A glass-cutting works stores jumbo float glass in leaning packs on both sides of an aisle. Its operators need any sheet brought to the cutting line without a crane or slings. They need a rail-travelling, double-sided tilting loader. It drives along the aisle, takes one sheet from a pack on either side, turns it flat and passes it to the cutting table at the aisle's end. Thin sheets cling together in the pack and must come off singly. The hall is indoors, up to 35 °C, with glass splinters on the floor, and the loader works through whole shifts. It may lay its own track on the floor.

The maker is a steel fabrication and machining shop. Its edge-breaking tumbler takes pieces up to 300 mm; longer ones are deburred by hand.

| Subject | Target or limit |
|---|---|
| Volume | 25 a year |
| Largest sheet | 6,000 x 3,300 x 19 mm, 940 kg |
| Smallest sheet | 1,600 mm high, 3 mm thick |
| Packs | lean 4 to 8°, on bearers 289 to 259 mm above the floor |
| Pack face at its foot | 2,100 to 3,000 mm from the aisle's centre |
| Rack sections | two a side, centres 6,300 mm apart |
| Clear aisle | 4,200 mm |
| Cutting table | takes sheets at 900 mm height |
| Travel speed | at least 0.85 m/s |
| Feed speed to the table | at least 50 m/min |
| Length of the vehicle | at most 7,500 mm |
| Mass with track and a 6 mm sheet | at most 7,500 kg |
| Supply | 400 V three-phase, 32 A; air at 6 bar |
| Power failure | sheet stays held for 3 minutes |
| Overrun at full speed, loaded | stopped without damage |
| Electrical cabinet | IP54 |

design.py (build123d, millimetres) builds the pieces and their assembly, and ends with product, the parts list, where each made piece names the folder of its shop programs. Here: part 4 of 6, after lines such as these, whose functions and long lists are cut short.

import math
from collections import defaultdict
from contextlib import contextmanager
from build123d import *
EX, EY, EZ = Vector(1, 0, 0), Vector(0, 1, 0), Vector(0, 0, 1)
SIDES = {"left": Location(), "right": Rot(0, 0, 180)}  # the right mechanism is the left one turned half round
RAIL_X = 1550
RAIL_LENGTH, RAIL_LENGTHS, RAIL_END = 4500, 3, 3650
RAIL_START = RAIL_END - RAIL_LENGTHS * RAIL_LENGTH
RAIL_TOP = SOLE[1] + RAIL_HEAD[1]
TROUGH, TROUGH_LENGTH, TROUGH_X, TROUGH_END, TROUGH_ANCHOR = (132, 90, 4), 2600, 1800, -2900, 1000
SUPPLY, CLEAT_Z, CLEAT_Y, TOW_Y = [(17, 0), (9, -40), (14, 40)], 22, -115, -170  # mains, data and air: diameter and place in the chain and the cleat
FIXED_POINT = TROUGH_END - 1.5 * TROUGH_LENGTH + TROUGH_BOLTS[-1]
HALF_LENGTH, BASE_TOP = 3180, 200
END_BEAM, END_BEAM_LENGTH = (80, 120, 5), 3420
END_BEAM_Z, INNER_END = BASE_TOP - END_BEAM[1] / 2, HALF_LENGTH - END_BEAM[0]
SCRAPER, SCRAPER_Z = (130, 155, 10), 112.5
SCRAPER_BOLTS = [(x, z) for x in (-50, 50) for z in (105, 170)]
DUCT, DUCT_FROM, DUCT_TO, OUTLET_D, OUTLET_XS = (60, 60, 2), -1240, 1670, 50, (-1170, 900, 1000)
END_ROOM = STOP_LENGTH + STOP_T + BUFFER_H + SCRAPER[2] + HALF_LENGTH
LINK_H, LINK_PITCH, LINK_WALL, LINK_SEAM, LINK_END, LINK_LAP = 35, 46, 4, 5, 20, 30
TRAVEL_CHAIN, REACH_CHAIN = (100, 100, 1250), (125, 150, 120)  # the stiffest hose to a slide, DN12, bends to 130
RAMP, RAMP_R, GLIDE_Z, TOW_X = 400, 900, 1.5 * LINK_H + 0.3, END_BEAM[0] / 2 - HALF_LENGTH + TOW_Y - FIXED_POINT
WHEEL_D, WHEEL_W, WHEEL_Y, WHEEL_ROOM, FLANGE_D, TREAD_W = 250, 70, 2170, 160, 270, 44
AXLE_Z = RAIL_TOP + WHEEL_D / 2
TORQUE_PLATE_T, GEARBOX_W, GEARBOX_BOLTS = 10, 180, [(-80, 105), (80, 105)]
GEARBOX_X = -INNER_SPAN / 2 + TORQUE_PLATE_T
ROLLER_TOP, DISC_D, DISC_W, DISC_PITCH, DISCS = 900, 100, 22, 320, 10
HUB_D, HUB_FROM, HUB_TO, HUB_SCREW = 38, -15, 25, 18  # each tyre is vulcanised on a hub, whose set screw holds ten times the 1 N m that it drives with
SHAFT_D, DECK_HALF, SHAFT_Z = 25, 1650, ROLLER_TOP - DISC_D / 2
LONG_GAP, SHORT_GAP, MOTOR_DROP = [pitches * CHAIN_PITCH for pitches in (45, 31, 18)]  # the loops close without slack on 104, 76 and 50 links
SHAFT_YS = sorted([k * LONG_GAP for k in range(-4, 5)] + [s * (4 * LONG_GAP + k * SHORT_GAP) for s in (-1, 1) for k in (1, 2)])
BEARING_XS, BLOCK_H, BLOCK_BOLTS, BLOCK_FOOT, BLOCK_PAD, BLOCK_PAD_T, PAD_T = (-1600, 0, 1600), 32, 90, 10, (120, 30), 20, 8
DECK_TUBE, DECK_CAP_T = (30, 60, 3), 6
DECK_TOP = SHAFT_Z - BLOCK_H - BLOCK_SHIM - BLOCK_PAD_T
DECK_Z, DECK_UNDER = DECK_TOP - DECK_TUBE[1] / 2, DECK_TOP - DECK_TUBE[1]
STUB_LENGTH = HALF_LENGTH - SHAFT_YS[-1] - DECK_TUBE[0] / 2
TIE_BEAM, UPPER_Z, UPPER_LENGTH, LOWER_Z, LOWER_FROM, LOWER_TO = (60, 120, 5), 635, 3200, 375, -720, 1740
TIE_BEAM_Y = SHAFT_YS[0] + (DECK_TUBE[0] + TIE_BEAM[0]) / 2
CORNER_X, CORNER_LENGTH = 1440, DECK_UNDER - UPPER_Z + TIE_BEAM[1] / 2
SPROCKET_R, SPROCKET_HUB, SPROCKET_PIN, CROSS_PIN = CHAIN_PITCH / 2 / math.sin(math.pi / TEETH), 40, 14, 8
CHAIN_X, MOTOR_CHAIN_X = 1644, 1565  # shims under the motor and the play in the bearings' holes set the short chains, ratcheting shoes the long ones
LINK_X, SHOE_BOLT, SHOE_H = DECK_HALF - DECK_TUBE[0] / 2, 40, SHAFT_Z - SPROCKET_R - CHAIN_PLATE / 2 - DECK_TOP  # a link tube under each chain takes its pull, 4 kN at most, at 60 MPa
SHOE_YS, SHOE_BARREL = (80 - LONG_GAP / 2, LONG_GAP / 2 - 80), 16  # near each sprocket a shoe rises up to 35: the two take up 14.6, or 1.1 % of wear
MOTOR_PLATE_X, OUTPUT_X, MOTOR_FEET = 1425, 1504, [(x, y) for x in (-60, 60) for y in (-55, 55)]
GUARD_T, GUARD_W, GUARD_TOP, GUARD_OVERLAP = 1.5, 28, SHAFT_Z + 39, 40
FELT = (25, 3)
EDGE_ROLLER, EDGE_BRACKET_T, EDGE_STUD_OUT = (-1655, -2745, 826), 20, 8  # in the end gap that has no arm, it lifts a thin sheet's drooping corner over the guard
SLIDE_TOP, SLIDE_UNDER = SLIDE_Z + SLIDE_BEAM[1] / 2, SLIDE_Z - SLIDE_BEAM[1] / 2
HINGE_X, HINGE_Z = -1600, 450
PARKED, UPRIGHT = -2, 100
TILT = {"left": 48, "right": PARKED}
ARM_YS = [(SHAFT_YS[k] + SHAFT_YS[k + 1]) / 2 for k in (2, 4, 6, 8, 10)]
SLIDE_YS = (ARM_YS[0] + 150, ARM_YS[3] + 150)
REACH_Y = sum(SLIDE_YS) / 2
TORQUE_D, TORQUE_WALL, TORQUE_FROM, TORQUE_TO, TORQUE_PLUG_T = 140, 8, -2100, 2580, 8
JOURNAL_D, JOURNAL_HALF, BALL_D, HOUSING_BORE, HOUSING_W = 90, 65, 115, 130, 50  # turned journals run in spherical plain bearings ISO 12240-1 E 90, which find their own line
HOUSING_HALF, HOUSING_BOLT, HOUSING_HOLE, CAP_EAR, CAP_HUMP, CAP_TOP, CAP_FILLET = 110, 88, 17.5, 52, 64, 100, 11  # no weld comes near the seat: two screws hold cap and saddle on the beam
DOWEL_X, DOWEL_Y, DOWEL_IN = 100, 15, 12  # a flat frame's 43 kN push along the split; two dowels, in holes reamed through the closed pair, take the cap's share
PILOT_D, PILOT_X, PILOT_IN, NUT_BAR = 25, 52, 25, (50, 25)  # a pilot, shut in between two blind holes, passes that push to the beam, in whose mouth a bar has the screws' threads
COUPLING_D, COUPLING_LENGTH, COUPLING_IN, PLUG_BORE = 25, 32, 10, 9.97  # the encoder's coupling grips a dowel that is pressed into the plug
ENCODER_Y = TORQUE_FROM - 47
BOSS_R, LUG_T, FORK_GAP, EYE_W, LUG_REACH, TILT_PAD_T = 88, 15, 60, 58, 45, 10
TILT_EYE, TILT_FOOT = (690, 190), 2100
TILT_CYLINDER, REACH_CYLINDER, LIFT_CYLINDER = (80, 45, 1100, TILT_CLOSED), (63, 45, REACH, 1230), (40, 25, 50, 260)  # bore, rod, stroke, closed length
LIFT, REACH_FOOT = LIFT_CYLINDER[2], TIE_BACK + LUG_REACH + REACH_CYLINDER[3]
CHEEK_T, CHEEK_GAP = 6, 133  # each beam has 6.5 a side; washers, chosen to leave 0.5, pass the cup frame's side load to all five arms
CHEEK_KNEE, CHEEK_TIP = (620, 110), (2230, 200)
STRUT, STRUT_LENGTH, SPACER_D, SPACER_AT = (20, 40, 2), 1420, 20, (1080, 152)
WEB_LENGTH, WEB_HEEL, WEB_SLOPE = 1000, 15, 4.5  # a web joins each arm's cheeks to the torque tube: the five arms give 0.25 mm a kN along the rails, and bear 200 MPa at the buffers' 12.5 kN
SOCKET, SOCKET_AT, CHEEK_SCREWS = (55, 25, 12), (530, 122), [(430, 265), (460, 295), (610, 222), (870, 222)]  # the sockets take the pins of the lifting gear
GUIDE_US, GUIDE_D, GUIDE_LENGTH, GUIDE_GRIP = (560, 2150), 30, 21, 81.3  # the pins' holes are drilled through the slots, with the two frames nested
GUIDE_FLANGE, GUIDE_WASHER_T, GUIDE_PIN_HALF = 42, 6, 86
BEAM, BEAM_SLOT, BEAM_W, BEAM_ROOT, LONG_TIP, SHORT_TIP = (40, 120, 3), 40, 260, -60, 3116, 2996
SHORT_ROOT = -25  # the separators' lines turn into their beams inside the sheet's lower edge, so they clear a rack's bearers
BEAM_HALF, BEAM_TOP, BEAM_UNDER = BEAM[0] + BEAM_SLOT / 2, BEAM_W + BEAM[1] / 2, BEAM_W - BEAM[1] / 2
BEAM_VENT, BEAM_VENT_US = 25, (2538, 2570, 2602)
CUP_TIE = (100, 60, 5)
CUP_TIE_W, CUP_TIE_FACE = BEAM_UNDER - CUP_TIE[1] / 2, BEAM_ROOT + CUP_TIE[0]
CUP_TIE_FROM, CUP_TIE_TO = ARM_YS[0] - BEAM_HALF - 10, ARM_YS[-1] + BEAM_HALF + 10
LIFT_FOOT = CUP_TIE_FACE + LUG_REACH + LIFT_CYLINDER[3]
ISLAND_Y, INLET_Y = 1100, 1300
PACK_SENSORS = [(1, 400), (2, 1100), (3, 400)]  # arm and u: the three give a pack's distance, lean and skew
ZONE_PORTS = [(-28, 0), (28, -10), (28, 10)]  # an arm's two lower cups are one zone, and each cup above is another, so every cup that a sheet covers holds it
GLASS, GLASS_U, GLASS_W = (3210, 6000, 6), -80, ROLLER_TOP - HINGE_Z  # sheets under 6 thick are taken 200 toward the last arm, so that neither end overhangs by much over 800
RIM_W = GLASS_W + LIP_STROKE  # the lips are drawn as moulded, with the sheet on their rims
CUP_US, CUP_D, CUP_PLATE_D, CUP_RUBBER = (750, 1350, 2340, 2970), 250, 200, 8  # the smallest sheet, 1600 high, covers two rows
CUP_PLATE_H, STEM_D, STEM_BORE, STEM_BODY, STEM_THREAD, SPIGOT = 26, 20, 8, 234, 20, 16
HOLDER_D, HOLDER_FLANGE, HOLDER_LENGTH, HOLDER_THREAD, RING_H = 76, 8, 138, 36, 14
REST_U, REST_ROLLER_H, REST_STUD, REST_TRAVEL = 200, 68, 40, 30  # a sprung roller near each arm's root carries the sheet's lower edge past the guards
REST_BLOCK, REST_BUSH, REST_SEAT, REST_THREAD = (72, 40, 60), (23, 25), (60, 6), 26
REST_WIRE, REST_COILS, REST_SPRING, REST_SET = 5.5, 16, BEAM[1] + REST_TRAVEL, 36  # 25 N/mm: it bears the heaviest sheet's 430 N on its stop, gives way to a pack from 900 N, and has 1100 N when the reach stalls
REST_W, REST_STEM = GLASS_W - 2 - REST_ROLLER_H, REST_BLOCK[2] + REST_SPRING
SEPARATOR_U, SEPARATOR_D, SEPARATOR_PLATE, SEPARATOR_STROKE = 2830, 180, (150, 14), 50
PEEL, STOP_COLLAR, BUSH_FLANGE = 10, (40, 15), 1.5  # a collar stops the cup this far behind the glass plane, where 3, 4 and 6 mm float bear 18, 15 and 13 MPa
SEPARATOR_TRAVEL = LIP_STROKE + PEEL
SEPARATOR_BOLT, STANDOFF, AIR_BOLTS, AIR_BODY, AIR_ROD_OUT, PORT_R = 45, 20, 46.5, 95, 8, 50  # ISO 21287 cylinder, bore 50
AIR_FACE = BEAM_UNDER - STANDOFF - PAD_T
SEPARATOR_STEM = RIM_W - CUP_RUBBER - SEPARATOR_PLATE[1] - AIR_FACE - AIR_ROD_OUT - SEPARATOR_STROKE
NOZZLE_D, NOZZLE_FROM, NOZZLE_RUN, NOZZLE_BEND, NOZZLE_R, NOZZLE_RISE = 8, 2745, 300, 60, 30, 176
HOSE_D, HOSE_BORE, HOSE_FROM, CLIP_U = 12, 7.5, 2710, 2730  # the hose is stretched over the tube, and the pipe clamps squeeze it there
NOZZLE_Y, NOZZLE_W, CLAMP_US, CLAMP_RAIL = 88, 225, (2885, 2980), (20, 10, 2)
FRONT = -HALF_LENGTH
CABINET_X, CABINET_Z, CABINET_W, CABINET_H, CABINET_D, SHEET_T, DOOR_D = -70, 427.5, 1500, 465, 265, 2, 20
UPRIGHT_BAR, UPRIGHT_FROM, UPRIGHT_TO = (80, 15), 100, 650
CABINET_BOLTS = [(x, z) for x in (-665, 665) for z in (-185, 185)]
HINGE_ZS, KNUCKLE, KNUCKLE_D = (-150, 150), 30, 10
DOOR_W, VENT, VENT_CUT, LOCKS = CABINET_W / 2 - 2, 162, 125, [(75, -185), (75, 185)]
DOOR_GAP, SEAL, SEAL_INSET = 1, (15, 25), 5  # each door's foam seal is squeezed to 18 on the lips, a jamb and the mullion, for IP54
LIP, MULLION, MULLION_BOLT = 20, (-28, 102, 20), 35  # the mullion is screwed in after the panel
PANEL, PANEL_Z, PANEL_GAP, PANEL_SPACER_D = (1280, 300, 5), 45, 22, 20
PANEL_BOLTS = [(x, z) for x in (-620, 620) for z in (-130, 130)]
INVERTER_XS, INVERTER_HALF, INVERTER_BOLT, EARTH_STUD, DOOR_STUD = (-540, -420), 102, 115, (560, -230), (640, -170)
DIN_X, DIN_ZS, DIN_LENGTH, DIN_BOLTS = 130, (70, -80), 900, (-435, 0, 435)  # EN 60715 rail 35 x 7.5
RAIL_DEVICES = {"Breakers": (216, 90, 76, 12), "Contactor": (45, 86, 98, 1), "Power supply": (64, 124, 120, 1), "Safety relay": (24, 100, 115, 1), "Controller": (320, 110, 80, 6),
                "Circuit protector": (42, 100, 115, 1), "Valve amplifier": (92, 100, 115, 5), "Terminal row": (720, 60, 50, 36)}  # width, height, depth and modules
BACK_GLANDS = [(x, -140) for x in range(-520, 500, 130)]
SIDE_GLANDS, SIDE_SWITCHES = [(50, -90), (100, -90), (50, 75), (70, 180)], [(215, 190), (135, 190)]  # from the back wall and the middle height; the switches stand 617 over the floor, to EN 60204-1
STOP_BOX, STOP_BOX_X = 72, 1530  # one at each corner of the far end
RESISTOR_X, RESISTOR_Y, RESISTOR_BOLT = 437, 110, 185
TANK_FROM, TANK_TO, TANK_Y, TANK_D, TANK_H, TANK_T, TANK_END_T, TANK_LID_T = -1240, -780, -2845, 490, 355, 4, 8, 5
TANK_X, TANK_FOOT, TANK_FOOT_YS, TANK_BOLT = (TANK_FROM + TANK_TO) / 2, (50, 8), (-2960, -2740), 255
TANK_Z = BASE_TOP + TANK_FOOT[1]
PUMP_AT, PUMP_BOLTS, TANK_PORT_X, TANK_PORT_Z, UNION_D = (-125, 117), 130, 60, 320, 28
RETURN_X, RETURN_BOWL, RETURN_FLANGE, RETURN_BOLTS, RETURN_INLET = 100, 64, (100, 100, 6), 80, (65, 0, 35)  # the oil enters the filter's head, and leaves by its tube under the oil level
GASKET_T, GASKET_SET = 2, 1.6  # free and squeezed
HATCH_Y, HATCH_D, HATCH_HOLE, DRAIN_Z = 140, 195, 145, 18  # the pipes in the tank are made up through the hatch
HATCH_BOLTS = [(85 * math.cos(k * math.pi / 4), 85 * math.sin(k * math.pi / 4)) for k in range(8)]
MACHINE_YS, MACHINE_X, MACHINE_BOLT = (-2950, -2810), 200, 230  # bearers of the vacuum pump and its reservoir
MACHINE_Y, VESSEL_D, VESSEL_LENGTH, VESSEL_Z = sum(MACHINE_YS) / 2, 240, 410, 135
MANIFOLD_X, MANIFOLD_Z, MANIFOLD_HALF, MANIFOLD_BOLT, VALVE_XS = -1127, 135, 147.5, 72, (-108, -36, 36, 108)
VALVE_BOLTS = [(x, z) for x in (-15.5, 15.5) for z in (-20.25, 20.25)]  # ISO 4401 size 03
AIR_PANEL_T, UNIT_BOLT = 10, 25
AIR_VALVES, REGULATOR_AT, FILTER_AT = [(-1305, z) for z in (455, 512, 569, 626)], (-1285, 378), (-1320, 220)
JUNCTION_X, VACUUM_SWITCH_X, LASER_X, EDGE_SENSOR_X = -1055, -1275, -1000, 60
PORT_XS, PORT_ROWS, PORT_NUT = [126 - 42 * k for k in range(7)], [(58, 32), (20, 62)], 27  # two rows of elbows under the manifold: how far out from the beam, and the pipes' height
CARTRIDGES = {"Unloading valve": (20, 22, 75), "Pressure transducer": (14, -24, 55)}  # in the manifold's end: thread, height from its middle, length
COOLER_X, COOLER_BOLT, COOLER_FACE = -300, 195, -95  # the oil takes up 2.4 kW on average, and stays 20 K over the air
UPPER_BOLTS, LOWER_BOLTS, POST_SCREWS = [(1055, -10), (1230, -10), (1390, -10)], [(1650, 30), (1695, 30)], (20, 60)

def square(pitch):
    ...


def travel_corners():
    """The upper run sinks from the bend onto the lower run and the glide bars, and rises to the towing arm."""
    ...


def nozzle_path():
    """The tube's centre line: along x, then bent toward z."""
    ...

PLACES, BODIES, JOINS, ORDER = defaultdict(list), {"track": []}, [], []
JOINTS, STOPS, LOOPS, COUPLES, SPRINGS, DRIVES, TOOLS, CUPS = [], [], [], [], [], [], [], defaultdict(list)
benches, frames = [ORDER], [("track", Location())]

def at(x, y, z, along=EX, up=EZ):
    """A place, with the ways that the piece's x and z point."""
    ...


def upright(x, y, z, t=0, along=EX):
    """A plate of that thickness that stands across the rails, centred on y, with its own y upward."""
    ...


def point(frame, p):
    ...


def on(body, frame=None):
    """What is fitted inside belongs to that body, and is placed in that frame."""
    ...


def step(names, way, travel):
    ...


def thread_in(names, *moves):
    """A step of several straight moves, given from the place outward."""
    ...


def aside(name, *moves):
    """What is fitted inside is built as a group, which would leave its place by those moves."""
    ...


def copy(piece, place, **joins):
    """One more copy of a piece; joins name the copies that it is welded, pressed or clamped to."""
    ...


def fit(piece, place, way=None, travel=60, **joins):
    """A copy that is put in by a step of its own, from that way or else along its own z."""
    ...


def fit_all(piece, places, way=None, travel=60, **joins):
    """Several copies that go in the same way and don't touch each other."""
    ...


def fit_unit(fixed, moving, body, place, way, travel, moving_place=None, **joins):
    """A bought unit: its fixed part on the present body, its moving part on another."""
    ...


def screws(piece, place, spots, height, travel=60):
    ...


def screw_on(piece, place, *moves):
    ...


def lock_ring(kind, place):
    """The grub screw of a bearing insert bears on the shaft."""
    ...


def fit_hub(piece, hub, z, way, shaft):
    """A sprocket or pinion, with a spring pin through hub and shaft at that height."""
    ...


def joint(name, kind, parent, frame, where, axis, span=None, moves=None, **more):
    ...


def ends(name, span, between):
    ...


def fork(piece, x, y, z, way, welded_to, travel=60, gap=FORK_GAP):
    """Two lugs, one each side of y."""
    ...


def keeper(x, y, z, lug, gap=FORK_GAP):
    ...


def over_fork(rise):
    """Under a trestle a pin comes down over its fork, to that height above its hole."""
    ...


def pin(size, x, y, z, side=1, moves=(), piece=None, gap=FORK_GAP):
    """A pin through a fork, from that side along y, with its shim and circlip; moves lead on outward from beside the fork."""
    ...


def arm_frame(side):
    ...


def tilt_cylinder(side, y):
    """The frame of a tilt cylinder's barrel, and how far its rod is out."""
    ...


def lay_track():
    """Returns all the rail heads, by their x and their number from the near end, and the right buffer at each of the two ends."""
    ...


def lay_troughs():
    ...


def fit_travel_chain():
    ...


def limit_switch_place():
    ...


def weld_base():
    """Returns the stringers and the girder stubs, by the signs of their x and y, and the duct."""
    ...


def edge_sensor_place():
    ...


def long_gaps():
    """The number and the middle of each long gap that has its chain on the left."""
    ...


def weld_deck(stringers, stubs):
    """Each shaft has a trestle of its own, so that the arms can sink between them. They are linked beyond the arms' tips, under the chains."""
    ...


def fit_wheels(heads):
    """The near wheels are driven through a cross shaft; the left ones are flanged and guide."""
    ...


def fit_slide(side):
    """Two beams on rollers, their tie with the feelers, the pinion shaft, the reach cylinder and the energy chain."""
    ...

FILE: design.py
def weld_tilting_frame():
    """Three tubes and two journals, welded in a row on a jig. Returns the coupling that turns the encoder."""
    starts, stops = [TORQUE_FROM, *[y + JOURNAL_HALF for y in SLIDE_YS]], [*SLIDE_YS, TORQUE_TO]
    cheek_ys = [y + s * (CHEEK_GAP + CHEEK_T) / 2 for y in ARM_YS for s in (-1, 1)]
    tubes, journals, names = [], [], {}
    for piece, start, stop in zip(("Short torque tube", "Torque tube", "End torque tube"), starts, stops):
        tubes.append(fit(piece, at(0, start, 0, EX, EY), weld=journals[-1:]))
        names |= {y: fit("Arm cheek", upright(0, y, 0, CHEEK_T), EY, stop - y + 50, weld=tubes[-1]) for y in cheek_ys if start < y < stop}
        if stop in SLIDE_YS:
            with aside(f"journal {len(PLACES['Journal']) + 1} with its levers", EY * 60):
                journals.append(fit("Journal", upright(0, stop, 0)))
                levers = [fit("Lever", upright(0, stop + s * (FORK_GAP + LUG_T) / 2, 0, LUG_T), EY * s, weld=journals[-1]) for s in (-1, 1)]
                keeper(TILT_EYE[0], stop, TILT_EYE[1], levers[1])
            JOINS.append([journals[-1], tubes[-1], "weld"])
    edge = Vector(CHEEK_TIP[0] - CHEEK_KNEE[0], 0, CHEEK_TIP[1] - CHEEK_KNEE[1]).normalized()
    for y in ARM_YS:
        cheeks = [names[y + s * (CHEEK_GAP + CHEEK_T) / 2] for s in (-1, 1)]
        fit("Arm web", Pos(0, y, 0) * Rot(0, -WEB_SLOPE, 0) * Pos(0, 0, TORQUE_D / 2), travel=300, weld=[*cheeks, tubes[sum(y > each for each in SLIDE_YS)]])
        fit("Arm spacer", upright(SPACER_AT[0], y, SPACER_AT[1], CHEEK_GAP + 2 * CHEEK_T), travel=160, weld=cheeks)
        for s, cheek in zip((-1, 1), cheeks):
            fit("Arm strut", at(CHEEK_KNEE[0], y + s * (CHEEK_GAP / 2 + CHEEK_T + STRUT[0] / 2), CHEEK_KNEE[1] + STRUT[1] / 2 + 2, edge, edge.cross(EY)), -EZ, 300, weld=cheek)
            fit("Lifting socket", at(SOCKET_AT[0], y + s * (CHEEK_GAP / 2 + CHEEK_T), SOCKET_AT[1], EX, EY * s), -EZ, 150, weld=cheek)
    fit("Torque plug", at(0, TORQUE_TO, 0, EX, EY), weld=tubes[-1])
    end = at(0, TORQUE_FROM, 0, EX, -EY)
    plug = fit("Torque plug", end, weld=tubes[0])
    for y, s in ((ARM_YS[0], -1), (ARM_YS[-1], 1)):
        fit_all("Button screw M6x8", [at(u, y + s * (CHEEK_GAP / 2 + CHEEK_T), w, EX, EY * s) for u, w in CHEEK_SCREWS], travel=20)
    for y, journal in zip(SLIDE_YS, journals):
        for s in (-1, 1):
            fit("Bearing ball", at(0, y, 0, EX * s, -EY), EZ * s, 150, glue=journal)
    stub = fit("Dowel", end * Pos(0, 0, TORQUE_PLUG_T - DOWEL_IN), press=plug)
    return fit("Encoder coupling", end * Pos(0, 0, TORQUE_PLUG_T + DOWEL_IN - COUPLING_IN), clamp=stub)


def cups_of(arm):
    """On every second arm a separator takes the place of the top cup."""
    return CUP_US[:-1] if arm % 2 else CUP_US


def zone_ports(arm):
    return ZONE_PORTS[:len(cups_of(arm)) - 1]


def fit_cups(side, spots):
    """Each cup stands on a hollow, sprung stem, in a holder that is clamped through the beam's slot."""
    def level(w):
        return [at(u, y, w) for u, y in spots]

    shoulder = BEAM_TOP - HOLDER_LENGTH
    fit_all("Cup holder", level(BEAM_TOP), travel=160)
    fit_all("Holder ring", level(BEAM_UNDER - RING_H), -EZ)
    stems = fit_all("Cup stem", level(shoulder), travel=200)
    fit_all("Nut M16", [place * Rot(180, 0, 0) for place in level(shoulder)])
    elbows = fit_all("Cup elbow", level(shoulder - STEM_THREAD - SPIGOT), -EZ)
    JOINS.extend([elbow, stem, "press"] for elbow, stem in zip(elbows, stems))  # a collet and an O-ring grip the stem
    fit_all("Cup spring", level(BEAM_TOP + HOLDER_FLANGE), travel=130)
    plates = fit_all("Cup plate", level(GLASS_W - CUP_RUBBER))
    CUPS[side] = fit_all("Cup lip", level(GLASS_W))
    JOINS.extend([lip, backing, "glue"] for lip, backing in zip(CUPS[side], plates))


def fit_rest_roller(side, number, y, bracket, tube):
    """It stands on a stem that slides in two bushes; its spring lies in the beam's slot. The washer underneath and the seat on top are its stops."""
    name, cups, arm = f"{side} rest roller {number}", f"{side} cup frame", arm_frame(side)
    foot, top = BEAM_UNDER - REST_BLOCK[2], BEAM_UNDER + REST_SPRING
    fit("Rest bush", at(REST_U, y, BEAM_UNDER - REST_BUSH[1]), travel=160, press=bracket)
    fit("Rest bush", at(REST_U, y, foot), -EZ, press=bracket)
    spring = fit("Rest spring", at(REST_U, y, BEAM_UNDER), travel=180)
    with on(name):
        fit("Rest stem", at(REST_U, y, foot), travel=270)
        washer = fit("Washer M16", at(REST_U, y, foot, EX, -EZ))
        fit("Nut M16", at(REST_U, y, foot - 3, EX, -EZ))
        seat = fit("Spring seat", at(REST_U, y, top))
        fit("Thin nut M10", at(REST_U, y, top + REST_SEAT[1]))
        fit("Rest roller", at(REST_U, y, REST_W))
    joint(name, "slide", cups, arm, (REST_U, y, BEAM_UNDER), EZ, [-REST_TRAVEL, 0], holds_by="load")
    ends(name, [0], [washer, bracket])
    ends(name, [-REST_TRAVEL], [seat, tube])
    SPRINGS.append({"copy": spring, "from": [cups, point(arm, (REST_U, y, BEAM_UNDER))], "to": [name, point(arm, (REST_U, y, top))]})


def fit_separator(side, number, y, rails, clip):
    """A cup on an air cylinder peels the sheet's top edge from the pack, and a nozzle blows into the gap. The cup lets go before the lift."""
    name, u, bolts = f"{side} separator {number}", SEPARATOR_U, [(-SEPARATOR_BOLT, 0), (SEPARATOR_BOLT, 0)]
    plate_w, front = RIM_W - CUP_RUBBER, at(u, y, BEAM_TOP)
    with aside(f"cylinder of {name}", EZ * -150):
        cylinder = fit_unit("Air cylinder body", "Air cylinder rod", name, at(u, y, AIR_FACE), EZ, 60)
        fit("Cylinder plate", at(u, y, AIR_FACE), travel=80)
        screws("Screw M8x20", at(u, y, AIR_FACE), square(AIR_BOLTS), PAD_T)
        fit_all("Standoff bar", [at(u + x, y, AIR_FACE + PAD_T, EY) for x, _ in bolts])
    guide = fit("Separator guide", front)
    bush = fit("Separator bush", front * Pos(0, 0, PAD_T), press=guide)
    screws("Screw M10x170", at(u, y, AIR_FACE, EX, -EZ), bolts, 0, 190)
    screws("Washer M10", front, bolts, PAD_T)
    screws("Nut M10", front, bolts, PAD_T + 2)
    with on(name):
        with aside(f"stem of {name}", EZ * 130):
            stem = fit("Separator stem", at(u, y, plate_w - SEPARATOR_PLATE[1] - SEPARATOR_STEM))
            collar = fit("Stop collar", front * Pos(0, 0, PAD_T + BUSH_FLANGE + SEPARATOR_TRAVEL), travel=100, clamp=stem)
        with aside(f"cup of {name}", EZ * 60):
            backing = fit("Separator plate", at(u, y, plate_w))
            fit("Separator nipple", at(u, y - PORT_R, plate_w - SEPARATOR_PLATE[1], EX, -EZ))
            lip = fit("Separator lip", at(u, y, RIM_W), glue=backing)
            fit("Band clamp", at(u, y, RIM_W - 18), -EZ, clamp=lip)
        fit("Bonded seal", at(u, y, plate_w))
        fit("Button screw M8x25", at(u, y, plate_w + 1))
    start, path = at(NOZZLE_FROM, y + NOZZLE_Y, NOZZLE_W), nozzle_path()
    clamps = [fit("Pipe clamp", at(x, y + BEAM_HALF + CLAMP_RAIL[2], NOZZLE_W, EZ, EY), clamp=rail) for x, rail in zip(CLAMP_US, rails)]
    hose = fit("Nozzle hose", at(HOSE_FROM, y + NOZZLE_Y, NOZZLE_W, EY, EX), travel=300, clamp=[clip, *clamps])
    tube = fit("Nozzle tube", start, EX, 280, press=hose)
    fit("Nozzle", start * at(*(path @ 1), (path % 1).cross(EY), path % 1), crimp=tube)  # a compression fitting
    joint(name, "slide", f"{side} cup frame", arm_frame(side), (u, y, AIR_FACE), EZ, [-SEPARATOR_TRAVEL, 0])
    ends(name, [0], cylinder)
    ends(name, [-SEPARATOR_TRAVEL], [collar, bush])
    DRIVES.append({"joint": name, "by": cylinder, "rated": 700, "peak": 1050, "speed": 50})  # 4 and 6 bar on the rod's side


def build_cup_frame(side):
    tie_u, spots, brackets, rails, clips, sides = BEAM_ROOT + CUP_TIE[0] / 2, [], [], {}, {}, {}
    tie = fit("Cup tie", at(tie_u, 0, CUP_TIE_W, EY))
    for y, end in ((CUP_TIE_FROM, -1), (CUP_TIE_TO, 1)):
        fit("Cup tie cap", at(tie_u, y, CUP_TIE_W, EX, EY * end), weld=tie)
    for y in SLIDE_YS:
        fork("Rod lug", CUP_TIE_FACE + LUG_REACH, y, CUP_TIE_W, EX, tie)
    for k, y in enumerate(ARM_YS):
        piece, root, tip = ("Short beam tube", SHORT_ROOT, SHORT_TIP) if k % 2 else ("Long beam tube", BEAM_ROOT, LONG_TIP)
        tubes = [fit(piece, at(0, y - s * (BEAM[0] + BEAM_SLOT) / 2, BEAM_W, EX, EZ * s), EZ, weld=tie) for s in (1, -1)]
        for u, end in ((root, -1), (tip, 1)):
            fit("Root cap" if k % 2 and end < 0 else "Beam cap", at(u, y, BEAM_W, EY, EX * end), weld=tubes)
        brackets.append(fit("Rest bracket", at(REST_U, y, BEAM_UNDER, EY, -EZ), weld=tubes))
        sides[y] = tubes
        if k % 2:
            clips[y] = fit("Hose clip", at(CLIP_U, y + BEAM_HALF, NOZZLE_W, EZ, EY), weld=tubes[1])
            rails[y] = fit_all("Clamp rail", [at(u, y + BEAM_HALF, BEAM_W, EZ, EY) for u in CLAMP_US], weld=tubes[1])
        spots += [(u, y) for u in cups_of(k)]
    for k, u in PACK_SENSORS:
        fit("Sensor tab", at(u, ARM_YS[k], BEAM_TOP, EY), weld=sides[ARM_YS[k]][0])
    for y in rails:
        fit_all("Beam grommet", [at(u, y + BEAM_HALF, BEAM_W, EX, EY) for u in BEAM_VENT_US], snap=sides[y][1])
    fit_all("Proximity sensor", [at(u, ARM_YS[k], BEAM_TOP + DECK_CAP_T) for k, u in PACK_SENSORS])
    for piece, ys in (("Triple zone valve", ARM_YS[::2]), ("Zone valve", ARM_YS[1::2])):
        fit_all(piece, [at(CUP_TIE_FACE, y, CUP_TIE_W, EY, EX) for y in ys])
    fit_all("Grip switch", [at(CUP_TIE_FACE + 34, y + a, CUP_TIE_W + b, EY, EX) for k, y in enumerate(ARM_YS) for a, b in zone_ports(k)])
    for number, (y, bracket) in enumerate(zip(ARM_YS, brackets), 1):
        fit_rest_roller(side, number, y, bracket, sides[y][0])
    fit("Inlet nipple", at(CUP_TIE_FACE, INLET_Y, CUP_TIE_W, EY, EX))
    screw_on("Valve island", at(tie_u, ISLAND_Y, BEAM_UNDER, EY))
    fit_cups(side, spots)
    for number, y in enumerate(rails, 1):
        fit_separator(side, number, y, rails[y], clips[y])


def fit_frame(side, beams):
    """The tilting frame is lowered into its saddles and capped; then come its cup frame and its cylinders. The bearings' halves are bedded in retaining compound."""
    slide, arms, cups, frame = f"{side} slide", f"{side} frame", f"{side} cup frame", arm_frame(side)
    with on(slide, SIDES[side]):
        for y, beam, piece in zip(SLIDE_YS, beams, ("Saddle", "Locating saddle")):
            fit("Pilot dowel", at(HINGE_X + PILOT_X, y, SLIDE_TOP), press=beam)
            seat = fit(piece, upright(HINGE_X, y, HINGE_Z), EZ)
            fit("Bearing shell", at(HINGE_X, y, HINGE_Z, EX, EY), EZ, 100, glue=seat)
            fit_all("Dowel", [at(HINGE_X + x, y + DOWEL_Y, HINGE_Z - DOWEL_IN) for x in (-DOWEL_X, DOWEL_X)], press=seat)
        with aside(arms, EZ * 125, EX * -260, EZ * 1000), on(arms, frame):
            coupling = weld_tilting_frame()
        for y, piece in zip(SLIDE_YS, ("Bearing cap", "Locating cap")):
            with aside(f"{side} {piece.lower()}", EZ * 500):
                cap = fit(piece, upright(HINGE_X, y, HINGE_Z), EZ)
                fit("Bearing shell", upright(HINGE_X, y, HINGE_Z), -EZ, 100, glue=cap)
                fit("Grease nipple", at(HINGE_X, y, HINGE_Z + CAP_TOP))
            screws("Screw M16x180", at(HINGE_X, y, HINGE_Z), [(-HOUSING_BOLT, 0), (HOUSING_BOLT, 0)], CAP_EAR, 200)
        place = at(HINGE_X, ENCODER_Y - TORQUE_PLATE_T, HINGE_Z, EX, -EY)
        fit_unit("Encoder body", "Encoder shaft", arms, place, -EY, 300, clamp=coupling)
        screws("Screw M5x12", place, [(-26, -26), (26, 26)], 4)
        thread_in([copy("Encoder cover", at(HINGE_X, ENCODER_Y, HINGE_Z + 40))], EY * -150, EX * -600)
        screws("Screw M5x12", at(HINGE_X, ENCODER_Y - TORQUE_PLATE_T / 2, HINGE_Z + 40), [(-10, 0), (100, 0)], GUARD_T)
    with on(arms, frame):
        for y in SLIDE_YS:
            lift = fit_unit("Lift barrel", "Lift rod", cups, at(LIFT_FOOT, y, CUP_TIE_W, -EX), EZ, 350)
            pin("Small", LIFT_FOOT, y, CUP_TIE_W, -1, [EY * -45, EZ * 400])
    with on(cups, frame):
        with aside(cups, EZ * 30, EX * -200, EZ * 500):
            build_cup_frame(side)
        guides = [(u, y) for y in ARM_YS for u in GUIDE_US]
        fit_all("Guide washer", [at(u, y + s * BEAM_HALF, BEAM_W, EX, EY * s) for u, y in guides for s in (-1, 1)], EZ, 120)
        clear = 2 * GUIDE_PIN_HALF - 10
        over_beam = [EZ * 75, EY * clear, EZ * 400]
        for u, moves in zip(GUIDE_US, ([EX * -1000] if TILT[side] == PARKED else over_beam, over_beam)):
            thread_in([copy("Guide pin", upright(u, y, BEAM_W)) for y in ARM_YS], EY * -clear, *moves)
        for s in (-1, 1):
            fit_all("Guide roller", [at(u, y + s * BEAM_HALF, BEAM_W, EX, EY * s) for u, y in guides], travel=30)
            fit_all("Guide circlip", [at(u, y + s * GUIDE_GRIP, BEAM_W, EX, EY * s) for u, y in guides], travel=12)
        for y in SLIDE_YS:
            pin("Small", CUP_TIE_FACE + LUG_REACH, y, CUP_TIE_W, moves=over_fork(60))
    for number, y in enumerate(SLIDE_YS, 1):
        barrel, rod = f"{side} tilt barrel {number}", f"{side} tilt rod {number}"
        line, out = tilt_cylinder(side, y)
        with on(barrel, Location()):
            tilt = fit_unit("Tilt barrel", "Tilt rod", rod, line, EZ, 900, line * Pos(out, 0, 0))
        with on(slide, SIDES[side]):
            pin("Big", HINGE_X + TILT_FOOT, y, HINGE_Z, moves=over_fork(120))
        with on(arms, frame):
            pin("Big", TILT_EYE[0], y, TILT_EYE[1], moves=over_fork(80))
        joint(barrel, "hinge", slide, line, (0, 0, 0), EY)
        joint(rod, "slide", barrel, line, (TILT_CYLINDER[3], 0, 0), EX, [-out, TILT_CYLINDER[2] - out])
        LOOPS.append({"between": [rod, arms], "at": point(frame, (TILT_EYE[0], y, TILT_EYE[1])), "axis": [0, 1, 0]})
    joint(f"{side} tilt", "hinge", slide, frame, (0, REACH_Y, 0), -EY, [PARKED - TILT[side], UPRIGHT - TILT[side]], arms)
    DRIVES.append({"joint": f"{side} tilt", "by": tilt, "rated": 29500, "peak": 34500, "speed": 8, "brake": True})  # two cylinders at 120 and 140 bar on their shortest lever, 246; 50 l/min; over 60 degrees they push with 35 bar at most
    joint(f"{side} lift", "slide", arms, frame, (LIFT_FOOT, REACH_Y, CUP_TIE_W), EX, [-LIFT, 0], cups)
    ends(f"{side} lift", [-LIFT, 0], lift)
    DRIVES.append({"joint": f"{side} lift", "by": lift, "rated": 18000, "peak": 21000, "speed": 25, "brake": True})  # two cylinders pulling at 120 and 140 bar
    TOOLS.append({"on": CUPS[side][8], "at": point(frame, (GLASS_U + GLASS[0] / 2, 0, RIM_W)), "payload_kg": 940})


def fit_sprocket(x, y, z, shaft):
    """Its hub points to the middle of the deck."""
    return fit_hub("Sprocket", at(x, y, z, EZ, EX * -x), SPROCKET_PIN, (EX * x).normalized(), shaft)


def fit_chain(piece, place, follows, drive, between):
    chain = copy(piece, place)
    benches[-1].append({"put": [chain], "in_place": "opened"})
    COUPLES.append({"follows": follows, "drive": drive, "ratio": 1, "between": between, "belt": chain})


def fit_discs(places, way):
    """Each comes from the mould on its hub, slides along the shaft and is locked there."""
    for place in places:
        with aside(f"disc {len(PLACES['Disc']) + 1}", way * DECK_HALF):
            hub = fit("Disc hub", place)
            fit("Disc", place, overmould=hub)
    fit_all("Set screw M6x6", [place * at(SHAFT_D / 2 + 6, 0, HUB_SCREW, EY, EX) for place in places], travel=45)

def fit_rollers():
    """The gearmotor drives the second shaft. Each gap's chain lies on the side where that gap's arm has its tip."""
    motor_at, sprockets, last = at(MOTOR_PLATE_X, SHAFT_YS[1], SHAFT_Z - MOTOR_DROP), {}, len(SHAFT_YS) - 1
    motor = fit_unit("Roller gearmotor", "Roller output", "rollers", motor_at, EX, 900, motor_at * Pos(OUTPUT_X - MOTOR_PLATE_X, 0, 0))
    screws("Bolt M10x20", at(MOTOR_PLATE_X, SHAFT_YS[1], DECK_UNDER), MOTOR_FEET, 0)
    with on("rollers"):
        driver = fit_sprocket(MOTOR_CHAIN_X, SHAFT_YS[1], SHAFT_Z - MOTOR_DROP, motor[1])
    joint("rollers", "hinge", "carriage", motor_at, (0, 0, 0), -EX)
    DRIVES.append({"joint": "rollers", "by": motor, "rated": 70, "peak": 105, "speed": 1146, "brake": True})  # 1.5 kW at 191 rpm: 60 m/min; the brake's 75 N m stop the heaviest sheet in 0.35 m
    for frame in SIDES.values():
        fit("Thin nut M10", frame * at(*EDGE_ROLLER) * Pos(0, 0, -EDGE_STUD_OUT))
        fit("Rest roller", frame * at(*EDGE_ROLLER, EY))
        for place in [frame * at(-LINK_X, y + along, DECK_TOP, EY) for _, y in long_gaps() for along in SHOE_YS]:
            fit("Chain shoe", place)
            screws("Screw M5x12", place, [(-SHOE_BOLT, 0), (SHOE_BOLT, 0)], 3)
    for k, y in enumerate(SHAFT_YS):
        body = f"shaft {k + 1}"
        piece, sides = {0: ("End roller shaft", [1]), 1: ("Driven roller shaft", [1, -1]), last: ("End roller shaft", [-1])}.get(k, ("Roller shaft", [1, -1]))
        fit_all("Bearing shim", [at(x, y, DECK_TOP + BLOCK_PAD_T, EY) for x in BEARING_XS])
        with aside(body, EZ * 120):
            with on(body):
                shaft = fit(piece, at(0, y, SHAFT_Z, EX * sides[0]))
            for s in (0, -1, 1):
                x, way = s * BEARING_XS[-1], EX * (s or 1)
                with on(body):
                    if s:
                        fit_discs([at(s * (n + 0.5) * DISC_PITCH, y, SHAFT_Z, EZ, way) for n in range(DISCS // 2)], way)
                    if (k, s) == (1, 1):
                        driven = fit_sprocket(MOTOR_CHAIN_X, y, SHAFT_Z, shaft)
                ring = at(x, y, SHAFT_Z, -EZ, -way)
                fit_unit("Shaft bearing housing", "Shaft bearing ring", body, at(x, y, SHAFT_Z - BLOCK_H, EY), way, DECK_HALF - abs(x) + 40, ring)
                with on(body):
                    lock_ring("Shaft", ring)
                    if s in sides:
                        sprockets[k, s] = fit_sprocket(s * CHAIN_X, y, SHAFT_Z, shaft)
        screws("Screw M8x30", at(0, y, SHAFT_Z - BLOCK_H), [(x, s * BLOCK_BOLTS / 2) for x in BEARING_XS for s in (-1, 1)], BLOCK_FOOT, 80)
        joint(body, "hinge", "carriage", Location(), (0, y, SHAFT_Z), -EX)
    fit_chain("Motor chain", at(MOTOR_CHAIN_X, SHAFT_YS[1], SHAFT_Z - MOTOR_DROP, EZ, EX), "shaft 2", "rollers", [driven, driver])
    for k, (near, far) in enumerate(zip(SHAFT_YS, SHAFT_YS[1:])):
        s, size, (a, b) = (-1) ** k, "Long" if math.isclose(far - near, LONG_GAP) else "Short", (k + 1, k) if k else (0, 1)
        fit_chain(f"{size} chain", at(s * CHAIN_X, near, SHAFT_Z, EY, EX), f"shaft {a + 1}", f"shaft {b + 1}", [sprockets[a, s], sprockets[b, s]])
        guard = fit(f"{size} guard", at(s * (DECK_HALF + DECK_CAP_T), (near + far) / 2, DECK_Z, EY * -s), EX * s)
        fit(f"{size} felt", at(s * (DECK_HALF + DECK_CAP_T - GUARD_T - FELT[0] / 2), (near + far) / 2, GUARD_TOP, EY), glue=guard)
        fit_all("Button screw M6x10", [at(s * (DECK_HALF + DECK_CAP_T + GUARD_T), y, DECK_Z, EY, EX * s) for y in (near, far)], travel=20)


CABINET = at(CABINET_X, FRONT - UPRIGHT_BAR[1], CABINET_Z)
PANEL_FACE = at(0, -SHEET_T - PANEL_GAP - PANEL[2], PANEL_Z, EX, -EY)
DEVICES = [[("Controller", 110), ("Safety relay", 75), ("Power supply", 0), *[("Contactor", x) for x in (-55, -105, -155, -205)], ("Breakers", -428)],
           [("Valve amplifier", 352), ("Circuit protector", 305), ("Terminal row", -420)]]


def fit_cabinet():
    half, hinge, fixed = CABINET_W / 2, (CABINET_W + KNUCKLE_D) / 2, {}
    with on("carriage", CABINET):
        with aside("cabinet", EY * -400):
            shell = fit("Cabinet shell", Location())
            walls = {-1: fit("Cabinet left wall", at(SHEET_T - half, -CABINET_D / 2, 0, -EY, -EX), weld=shell), 1: fit("Cabinet right wall", at(half - SHEET_T, -CABINET_D / 2, 0, EY, EX), weld=shell)}
            for s, wall in walls.items():
                fixed[s] = fit_all("Hinge knuckle", [at(s * hinge, -CABINET_D, z - KNUCKLE * (z < 0)) for z in HINGE_ZS], EX * s, weld=wall)
                fit("Cabinet jamb", at(s * (half - (LIP + SHEET_T) / 2), -CABINET_D, 0, EZ, EY), -EY, weld=wall)  # the seam runs on across its ends, to the lips
            for x, z in LOCKS:
                thread_in([copy("Lock tab", at(x, SHEET_T - CABINET_D + PAD_T * (z < 0), z, EZ * z, EY * z), weld=shell)], EZ * -z, EY * -150)
            fit_all("Panel spacer", [PANEL_FACE * Pos(x, z, -PANEL[2] - PANEL_GAP) for x, z in (*PANEL_BOLTS, EARTH_STUD)], weld=shell)
            with aside("control panel", EZ * -30, EY * -350):
                fit("Mounting panel", PANEL_FACE * Pos(0, 0, -PANEL[2]))
                for z, row in zip(DIN_ZS, DEVICES):
                    place = PANEL_FACE * Pos(DIN_X, z, 0)
                    rail = fit("DIN rail", place)
                    screws("Screw M5x12", place, [(x, 0) for x in DIN_BOLTS], 1)
                    for piece, x in row:
                        fit(piece, place * Pos(x, 0, 0), snap=rail)
                for x in INVERTER_XS:
                    fit("Inverter", PANEL_FACE * Pos(x, 0, 0))
                    screws("Screw M5x12", PANEL_FACE, [(x, -INVERTER_BOLT), (x, INVERTER_BOLT)], 4)
            screws("Screw M8x20", PANEL_FACE, PANEL_BOLTS, 0)
            screws("Screw M8x20", PANEL_FACE, [EARTH_STUD], -PANEL[2])
            back, side = [at(x, 0, z, EX, EY) for x, z in BACK_GLANDS], [at(half, -y, z, EY, EX) for y, z in SIDE_GLANDS]
            switches = [at(half, -y, z, EY, EX) for y, z in SIDE_SWITCHES]
            for piece, locknut, places in (("Cable gland", "Gland nut", back), ("Cable gland", "Gland nut", side), ("Stop button", "Switch nut", switches[:1]), ("Isolator", "Switch nut", switches[1:])):
                fit_all(piece, places, travel=80)
                fit_all(locknut, [place * Pos(0, 0, -SHEET_T) * Rot(180, 0, 0) for place in places], travel=70)
            top, feet = at(RESISTOR_X, -RESISTOR_Y, CABINET_H / 2), [(-RESISTOR_BOLT, 0), (RESISTOR_BOLT, 0)]
            fit("Braking resistor", top)
            screws("Screw M5x12", top, feet, 3)
            screws("Nut M5", top * Rot(180, 0, 0), feet, SHEET_T, 15)
        screws("Bolt M10x20", at(0, 0, 0, EX, -EY), CABINET_BOLTS, SHEET_T, CABINET_D + 50)
        fit("Mullion", at(0, -CABINET_D, 0, EZ, EY), -EY)
        screws("Screw M5x12", at(0, -CABINET_D, 0, EX, -EY), [(MULLION_BOLT, z) for _, z in LOCKS], 0)
        for s, piece in ((-1, "Left door"), (1, "Right door")):
            face = at(s * (half - DOOR_W / 2), -CABINET_D - DOOR_D, 0, EX, EY)
            with aside(piece.lower(), EY * -150):
                tray = fit(piece, face)
                knuckles = fit_all("Hinge knuckle", [at(s * hinge, -CABINET_D, z - KNUCKLE * (z > 0)) for z in HINGE_ZS], EX * s, weld=tray)
                if s < 0:
                    fit("Door strip", at(0, -CABINET_D - DOOR_GAP - SHEET_T, 0, EZ, EY), weld=tray)
                else:
                    fit_all("Lock sleeve", [at(x, SHEET_T - CABINET_D - DOOR_D, z, EX, EY) for x, z in LOCKS], weld=tray)
                stud = at(s * DOOR_STUD[0], SHEET_T - CABINET_D - DOOR_D, DOOR_STUD[1], EX, EY)
                fit("Panel spacer", stud, weld=tray)
                screws("Screw M8x20", stud, [(0, 0)], PANEL_GAP)
                fit("Filter fan", face * Rot(180, 0, 0), travel=80, snap=tray)  # the left one blows in, the right one out
                fit("Door seal", face * Pos(0, 0, SHEET_T), glue=tray)
            for z, knuckle in zip(HINGE_ZS, (knuckles[0], fixed[s][1])):
                fit("Hinge pin", at(s * hinge, -CABINET_D, z + KNUCKLE), travel=70, press=knuckle)
        fit_all("Door lock", [at(x, -CABINET_D - DOOR_D, z, EX, -EY) for x, z in LOCKS])


PUMP_PLACE = at(TANK_FROM - GASKET_SET, TANK_Y + PUMP_AT[0], TANK_Z + PUMP_AT[1], -EY, -EX)
MANIFOLD_PLACE = at(MANIFOLD_X, FRONT, MANIFOLD_Z, EX, -EY)
RETURN_PLACE = at(TANK_X + RETURN_X, TANK_Y, TANK_Z + TANK_H + TANK_LID_T)


def fit_fluid_units():
    with aside("tank", EX * -1100):
        shell = fit("Tank shell", at(TANK_X, TANK_Y, TANK_Z))
        walls = [fit(piece, at(x, TANK_Y, TANK_Z + TANK_H / 2, EY, EX), way, weld=shell) for piece, x, way in (("Tank pump wall", TANK_FROM, -EX), ("Tank end wall", TANK_TO - TANK_END_T, EX))]
        fit_all("Weld boss", [PUMP_PLACE * Pos(x, y, -GASKET_SET) for x, y in square(PUMP_BOLTS)], weld=walls[0])
        fit("Bulkhead union", at(TANK_X + TANK_PORT_X, TANK_Y - TANK_D / 2, TANK_Z + TANK_PORT_Z, EX, -EY), weld=shell)
        fit("Tank lid", at(TANK_X, TANK_Y, TANK_Z + TANK_H), weld=[shell, *walls])
        fit_all("Tank foot", [at(TANK_X, y, BASE_TOP) for y in TANK_FOOT_YS], -EZ, weld=shell)
        fit("Drain plug", at(TANK_TO, TANK_Y, TANK_Z + DRAIN_Z, EY, EX))
        hatch = at(TANK_X, TANK_Y + HATCH_Y, TANK_Z + TANK_H + TANK_LID_T)
        fit("Hatch gasket", hatch)
        fit("Tank hatch", hatch * Pos(0, 0, GASKET_SET))
        screws("Screw M5x12", hatch, HATCH_BOLTS, GASKET_SET + TANK_LID_T)
    screws("Bolt M10x20", at(TANK_X, 0, TANK_Z), [(x, y) for x in (-TANK_BOLT, TANK_BOLT) for y in TANK_FOOT_YS], 0)
    fit("Pump gasket", PUMP_PLACE * Pos(0, 0, -GASKET_SET), travel=650)
    fit("Motor pump", PUMP_PLACE, travel=650)
    with on("carriage", PUMP_PLACE):
        for x, y in square(PUMP_BOLTS):
            thread_in([copy("Bolt M10x25", Pos(x, y, 12))], EZ * 30, EX * x, EY * 300)
    fit("Return filter", RETURN_PLACE, travel=500)
    screws("Screw M5x12", RETURN_PLACE, square(RETURN_BOLTS), RETURN_FLANGE[2])
    fit("Level switch", at(TANK_X - 100, TANK_Y, TANK_Z + TANK_H + TANK_LID_T), travel=500)
    for piece, frame in zip(("Vacuum pump", "Vacuum reservoir"), SIDES.values()):
        fit(piece, frame * at(MACHINE_X, MACHINE_Y, BASE_TOP), EZ, 60)
        screws("Bolt M10x20", frame * at(MACHINE_X, 0, BASE_TOP), [(x, y) for x in (-MACHINE_BOLT, MACHINE_BOLT) for y in MACHINE_YS], 8, 25)
    fit("Oil cooler", at(COOLER_X, MACHINE_Y, BASE_TOP))
    screws("Bolt M10x20", at(COOLER_X, 0, BASE_TOP), [(x, y) for x in (-COOLER_BOLT, COOLER_BOLT) for y in MACHINE_YS], 8, 25)
    fit("Manifold", MANIFOLD_PLACE)
    for piece, (_, y, _) in CARTRIDGES.items():
        fit(piece, MANIFOLD_PLACE * at(MANIFOLD_HALF, y, 40, EY, EX), travel=30)
    screws("Screw M10x90", MANIFOLD_PLACE, [(-MANIFOLD_BOLT, 0), (MANIFOLD_BOLT, 0)], 80, 110)
    for x in VALVE_XS:
        seat = MANIFOLD_PLACE * Pos(x, 0, 80)
        step([copy("Hydraulic valve", seat), *[copy("Valve coil", seat * at(0, s * 42, 22, EX, EY * s)) for s in (-1, 1)]], [0, -1, 0], 60)
        screws("Screw M5x50", seat, VALVE_BOLTS, 42)
    for piece, (x, z) in (*[("Air valve", each) for each in AIR_VALVES], ("Pressure filter", FILTER_AT)):
        screw_on(piece, at(x, FRONT - AIR_PANEL_T, z, EX, -EY))
    place = at(REGULATOR_AT[0], FRONT - AIR_PANEL_T, REGULATOR_AT[1], EX, -EY)
    step([copy("Air regulator", place), copy("Regulator knob", place * at(15, -36, 24, EX, -EY))], [0, -1, 0], 60)
    screws("Screw M5x50", place, [(-UNIT_BOLT, 0), (UNIT_BOLT, 0)], 45)
    screw_on("Cable cleat", at(TROUGH_X, FRONT + END_BEAM[0] / 2 + CLEAT_Y, BASE_TOP + PAD_T))
    screw_on("Junction box", at(JUNCTION_X, TIE_BEAM_Y - TIE_BEAM[0] / 2, UPPER_Z - 12, EX, -EY))
    screw_on("Vacuum switch", at(VACUUM_SWITCH_X, TIE_BEAM_Y, UPPER_Z + TIE_BEAM[1] / 2))
    screw_on("Distance sensor", SIDES["right"] * at(LASER_X, FRONT, END_BEAM_Z, EX, -EY))
    for x in (-STOP_BOX_X, STOP_BOX_X):
        place = at(x, TIE_BEAM[0] / 2 - TIE_BEAM_Y, UPPER_Z, EX, EY)
        step([copy("Stop box", place), copy("Stop knob", place * Pos(0, 0, 45))], [0, 1, 0], 60)
        screws("Screw M5x50", place, [(-UNIT_BOLT, 0), (UNIT_BOLT, 0)], 45)


def lay_out():
    heads, buffers = lay_track()
    lay_troughs()
    scrapers = {}
    with on("carriage"), aside("loader", EZ * 400):
        stringers, stubs, duct = weld_base()
        fit("Torque plate", at(GEARBOX_X - TORQUE_PLATE_T, -WHEEL_Y, AXLE_Z, EY, EX), weld=stringers[-1, -1])
        weld_deck(stringers, stubs)
        fit_all("Duct grommet", [at(x, FRONT + END_BEAM[0] / 2, BASE_TOP + DUCT[1]) for x in OUTLET_XS], snap=duct)
        for k, place in enumerate(PLACES["Stub tube"], 1):
            fit("Tube plug", place * at(STUB_LENGTH, 0, 0, EY, EX), press=f"Stub tube-{k}")
        for way, frame in zip((-1, 1), SIDES.values()):
            fit("Proximity sensor", frame * edge_sensor_place() * Pos(0, 0, DECK_CAP_T))
            fit("Limit switch", frame * limit_switch_place() * Pos(0, 0, DECK_CAP_T))
            screws("Bolt M8x16", frame * at(0, TIE_BEAM_Y, UPPER_Z, EX, -EY), UPPER_BOLTS, TIE_BEAM[0] / 2)
            screws("Button screw M6x8", frame * at(0, SHAFT_YS[0], DECK_UNDER, EX, -EY), [(x, -down) for x in (-CORNER_X, CORNER_X) for down in POST_SCREWS], DECK_TUBE[0] / 2, 20)
            for x in (way * RAIL_X, -way * RAIL_X):
                scrapers[way] = fit("Scraper", frame * at(x, FRONT, SCRAPER_Z, EX, -EY))
                screws("Bolt M10x20", frame * at(x, FRONT, 0, EX, -EY), SCRAPER_BOLTS, SCRAPER[2])
        screws("Bolt M8x16", at(0, TIE_BEAM_Y, LOWER_Z, EX, -EY), LOWER_BOLTS, TIE_BEAM[0] / 2, 18)
        fit_wheels(heads)
        fit_fluid_units()
        fit_cabinet()
        beams = {side: fit_slide(side) for side in SIDES}
        fit_rollers()
        for side in SIDES:
            fit_frame(side, beams[side])
    fit_travel_chain()
    span = [RAIL_START + END_ROOM, RAIL_END - END_ROOM]
    joint("travel", "slide", "track", Location(), (-RAIL_X, 0, RAIL_TOP), EY, span, "carriage", lifts_off=True)
    JOINTS.insert(0, JOINTS.pop())
    STOPS.extend({"joint": "travel", "at": end, "between": [scrapers[way], buffers[way]]} for end, way in zip(span, (-1, 1)))
    with on("sheet", arm_frame("left")):
        fit("Glass sheet", at(GLASS_U + GLASS[0] / 2, 0, RIM_W), travel=300)
    joint("sheet", "slide", "left cup frame", arm_frame("left"), (GLASS_U + GLASS[0] / 2, 0, RIM_W), EY, [0, GLASS[1]], loose=True)  # vacuum holds it on the cups, and the rollers carry it off


# ---------------------------------------------------------------- cables and hoses

CABLES = []
SHEATH, PALE_PIPE, AIR_HOSE, BRAID, PIPE, WIRE, EARTH = "black rubber", "#d9d6c8 paint", "#cfc58a plastic", "#dfe3ea plastic", "blackened steel", "#2b4a8c plastic", "#7fb52a plastic"
GLAND_XS, GLAND_Z = [CABINET_X + x for x, _ in BACK_GLANDS], CABINET_Z + BACK_GLANDS[0][1]
DROP_Y, OIL_LAYER, UPPER_LAYER = FRONT + END_BEAM[0] + 20, 49, 66  # where lines sink behind the front beam, and their heights in the tray
TILT_MAIN, TILT_HOSE, LIFT_HOSE, VACUUM_HOSE, HOSE_BEND = 19, 13, 8, 19, 7  # outsides of DN12, DN8 and DN4 oil hose EN 857, for 50, 25 and 4 l/min, and of the vacuum hose; oil hose bends to seven diameters
LIFT_LOOP = 130  # on a parked frame the far lift cylinder's hoses lie in a loop this deep, which they pay out as it rises
OIL_LINES = [18, 18] + 2 * [12, 12, 15, 8, 8, 15]  # steel pipes from the manifold: the cooler's, then each side's reach, tilt and lift
PRESSURE_PIPE, RETURN_PIPE, PIPE_BEND = 18, 22, 2.5  # EN 10305-4 steel pipe, wall 1.5, good for 210 and 170 bar: the pump's 50 l/min run at 4.7 and 2.9 m/s; it bends to 2.5 diameters
VALVE_Y, COIL_Y, JUNCTION_Y = FRONT - AIR_PANEL_T - 22, FRONT - 102, TIE_BEAM_Y - TIE_BEAM[0] / 2 - 23


def via(body, frame, *corners, radius=0):
    return [(body, Vector(point(frame, corner)), radius) for corner in corners]


def on_carriage(*corners):
    return via("carriage", Location(), *corners)


def in_cabinet(*corners):
    return via("carriage", CABINET, *corners)


def cable(d, finish, corners, bend=4):
    """Lays a cable along its corners, each rounded to its own radius or else to that many diameters, as far as its two legs have room."""
    legs = [b[1] - a[1] for a, b in zip(corners, corners[1:])]
    wanted = [0, *[(radius or bend * d) * math.tan(math.radians(a.get_angle(b)) / 2) for a, b, (_, _, radius) in zip(legs, legs[1:], corners[1:])], 0]
    room = [min(1, (leg.length - 1) / (a + b or 1)) for leg, a, b in zip(legs, wanted, wanted[1:])]
    cut = [length * min(room[max(k - 1, 0):k + 1]) for k, length in enumerate(wanted)]
    through = []
    for k, leg in enumerate(legs):
        way = leg.normalized()
        for n, sign in ((k, 1), (k + 1, -1)):
            if sign < 0 or k == 0 or cut[n] > 0.5:
                body, corner, _ = corners[n]
                through.append([body, [round(v, 1) for v in corner + way * sign * cut[n]], [round(v, 3) for v in way]])
    CABLES.append({"d": d, "finish": finish, "through": through})


def terminal(piece, x, end, number=0):
    """A terminal of a device on the rails, x from its left side, at its upper (1) or lower (-1) end."""
    left, z = [(left, z) for z, row in zip(DIN_ZS, DEVICES) for name, left in row if name == piece][number]
    return DIN_X + left + x, -53, PANEL_Z + z + end * RAIL_DEVICES[piece][1] / 2


def inverter_terminal(number, x, y, end):
    return INVERTER_XS[number] + x, y, PANEL_Z + end * INVERTER_HALF


def through_gland(number, start=None, shift=(0, 0)):
    """From the terminal row, or from that start, to the inside of a gland in the cabinet's back."""
    x, z = BACK_GLANDS[number]
    return in_cabinet(start or terminal("Terminal row", 112 * number - 100 + shift[0], -1), (x + shift[0], -90, z + shift[1]))


def into_tray(number, shift, lane):
    return through_gland(number, shift=shift) + on_carriage((GLAND_XS[number] + shift[0], DROP_Y, GLAND_Z + shift[1]), (lane, DROP_Y, UPPER_LAYER))


def round_bend(size, body, fixed_end, across):
    """The four corners of an energy chain's bend."""
    _, radius, run = size
    centre, spoke = Vector(-run, across, LINK_H / 2 + radius), EZ * -radius / math.cos(math.pi / 8)
    return via(body, fixed_end, *[centre + spoke.rotate(Axis.Y, 45 * (k + 0.5)) for k in range(4)], radius=radius)


def from_manifold(k):
    """The k-th pipe passes under the front beam. Returns its corners, and its lane in the tray."""
    (out, z), x, beside = PORT_ROWS[k % 2], MANIFOLD_X + PORT_XS[k // 2], sum(OIL_LINES[:k]) + OIL_LINES[k] / 2 + 2 * k
    return [(x, FRONT - out + PORT_NUT / 2, z), (x, DROP_Y - 15 + beside, z)], 150 - beside


def lay_supply():
    """The hall's mains, data and air enter the energy chain at its fixed end, and come aboard by the towing arm and the duct."""
    duct_y, duct_z, half = FRONT + END_BEAM[0] / 2, BASE_TOP + DUCT[1] / 2, CABINET_W / 2
    runs, fixed_end = [], at(TROUGH_X, FIXED_POINT, TROUGH[2], EY)
    for (_, offset), lane, outlet in zip(SUPPLY, (-3, -16, 13), (*OUTLET_XS[1:], None)):
        x, y = TROUGH_X + offset, duct_y + lane
        runs.append(via("track", fixed_end, (LINK_END, -offset, LINK_H / 2)) + round_bend(TRAVEL_CHAIN, "carriage", fixed_end, -offset)
                    + via("carriage", fixed_end, *[(along, -offset, z) for along, z in travel_corners()[:-1]], radius=RAMP_R) + on_carriage((x, duct_y + TOW_Y, duct_z), (x, y, duct_z)))
        runs[-1] += on_carriage((outlet + 29, y, duct_z), (outlet - 45, y, duct_z + 74)) if outlet else on_carriage((OUTLET_XS[0] - 14, y, duct_z), (OUTLET_XS[0] - 14, y, REGULATOR_AT[1]))
    (mains_y, mains_z), (data_y, data_z), (switch_y, switch_z), (x, _, z) = *SIDE_GLANDS[:2], SIDE_SWITCHES[1], terminal("Controller", RAIL_DEVICES["Controller"][0], 0)
    runs[0] += in_cabinet((half + 75, -mains_y, mains_z), (half - 140, -mains_y, mains_z), (half - 140, -switch_y, switch_z), (half - 60, -switch_y, switch_z))
    runs[1] += in_cabinet((half + 120, -data_y, data_z), (x + 45, -data_y, data_z), (x + 45, -60, z), (x, -60, z))
    runs[2] += on_carriage((OUTLET_XS[0] - 25, VALVE_Y - 8, REGULATOR_AT[1]), (REGULATOR_AT[0] + 31, VALVE_Y - 8, REGULATOR_AT[1]))
    for (d, _), run in zip(SUPPLY, runs):
        cable(d, SHEATH, run, 5)
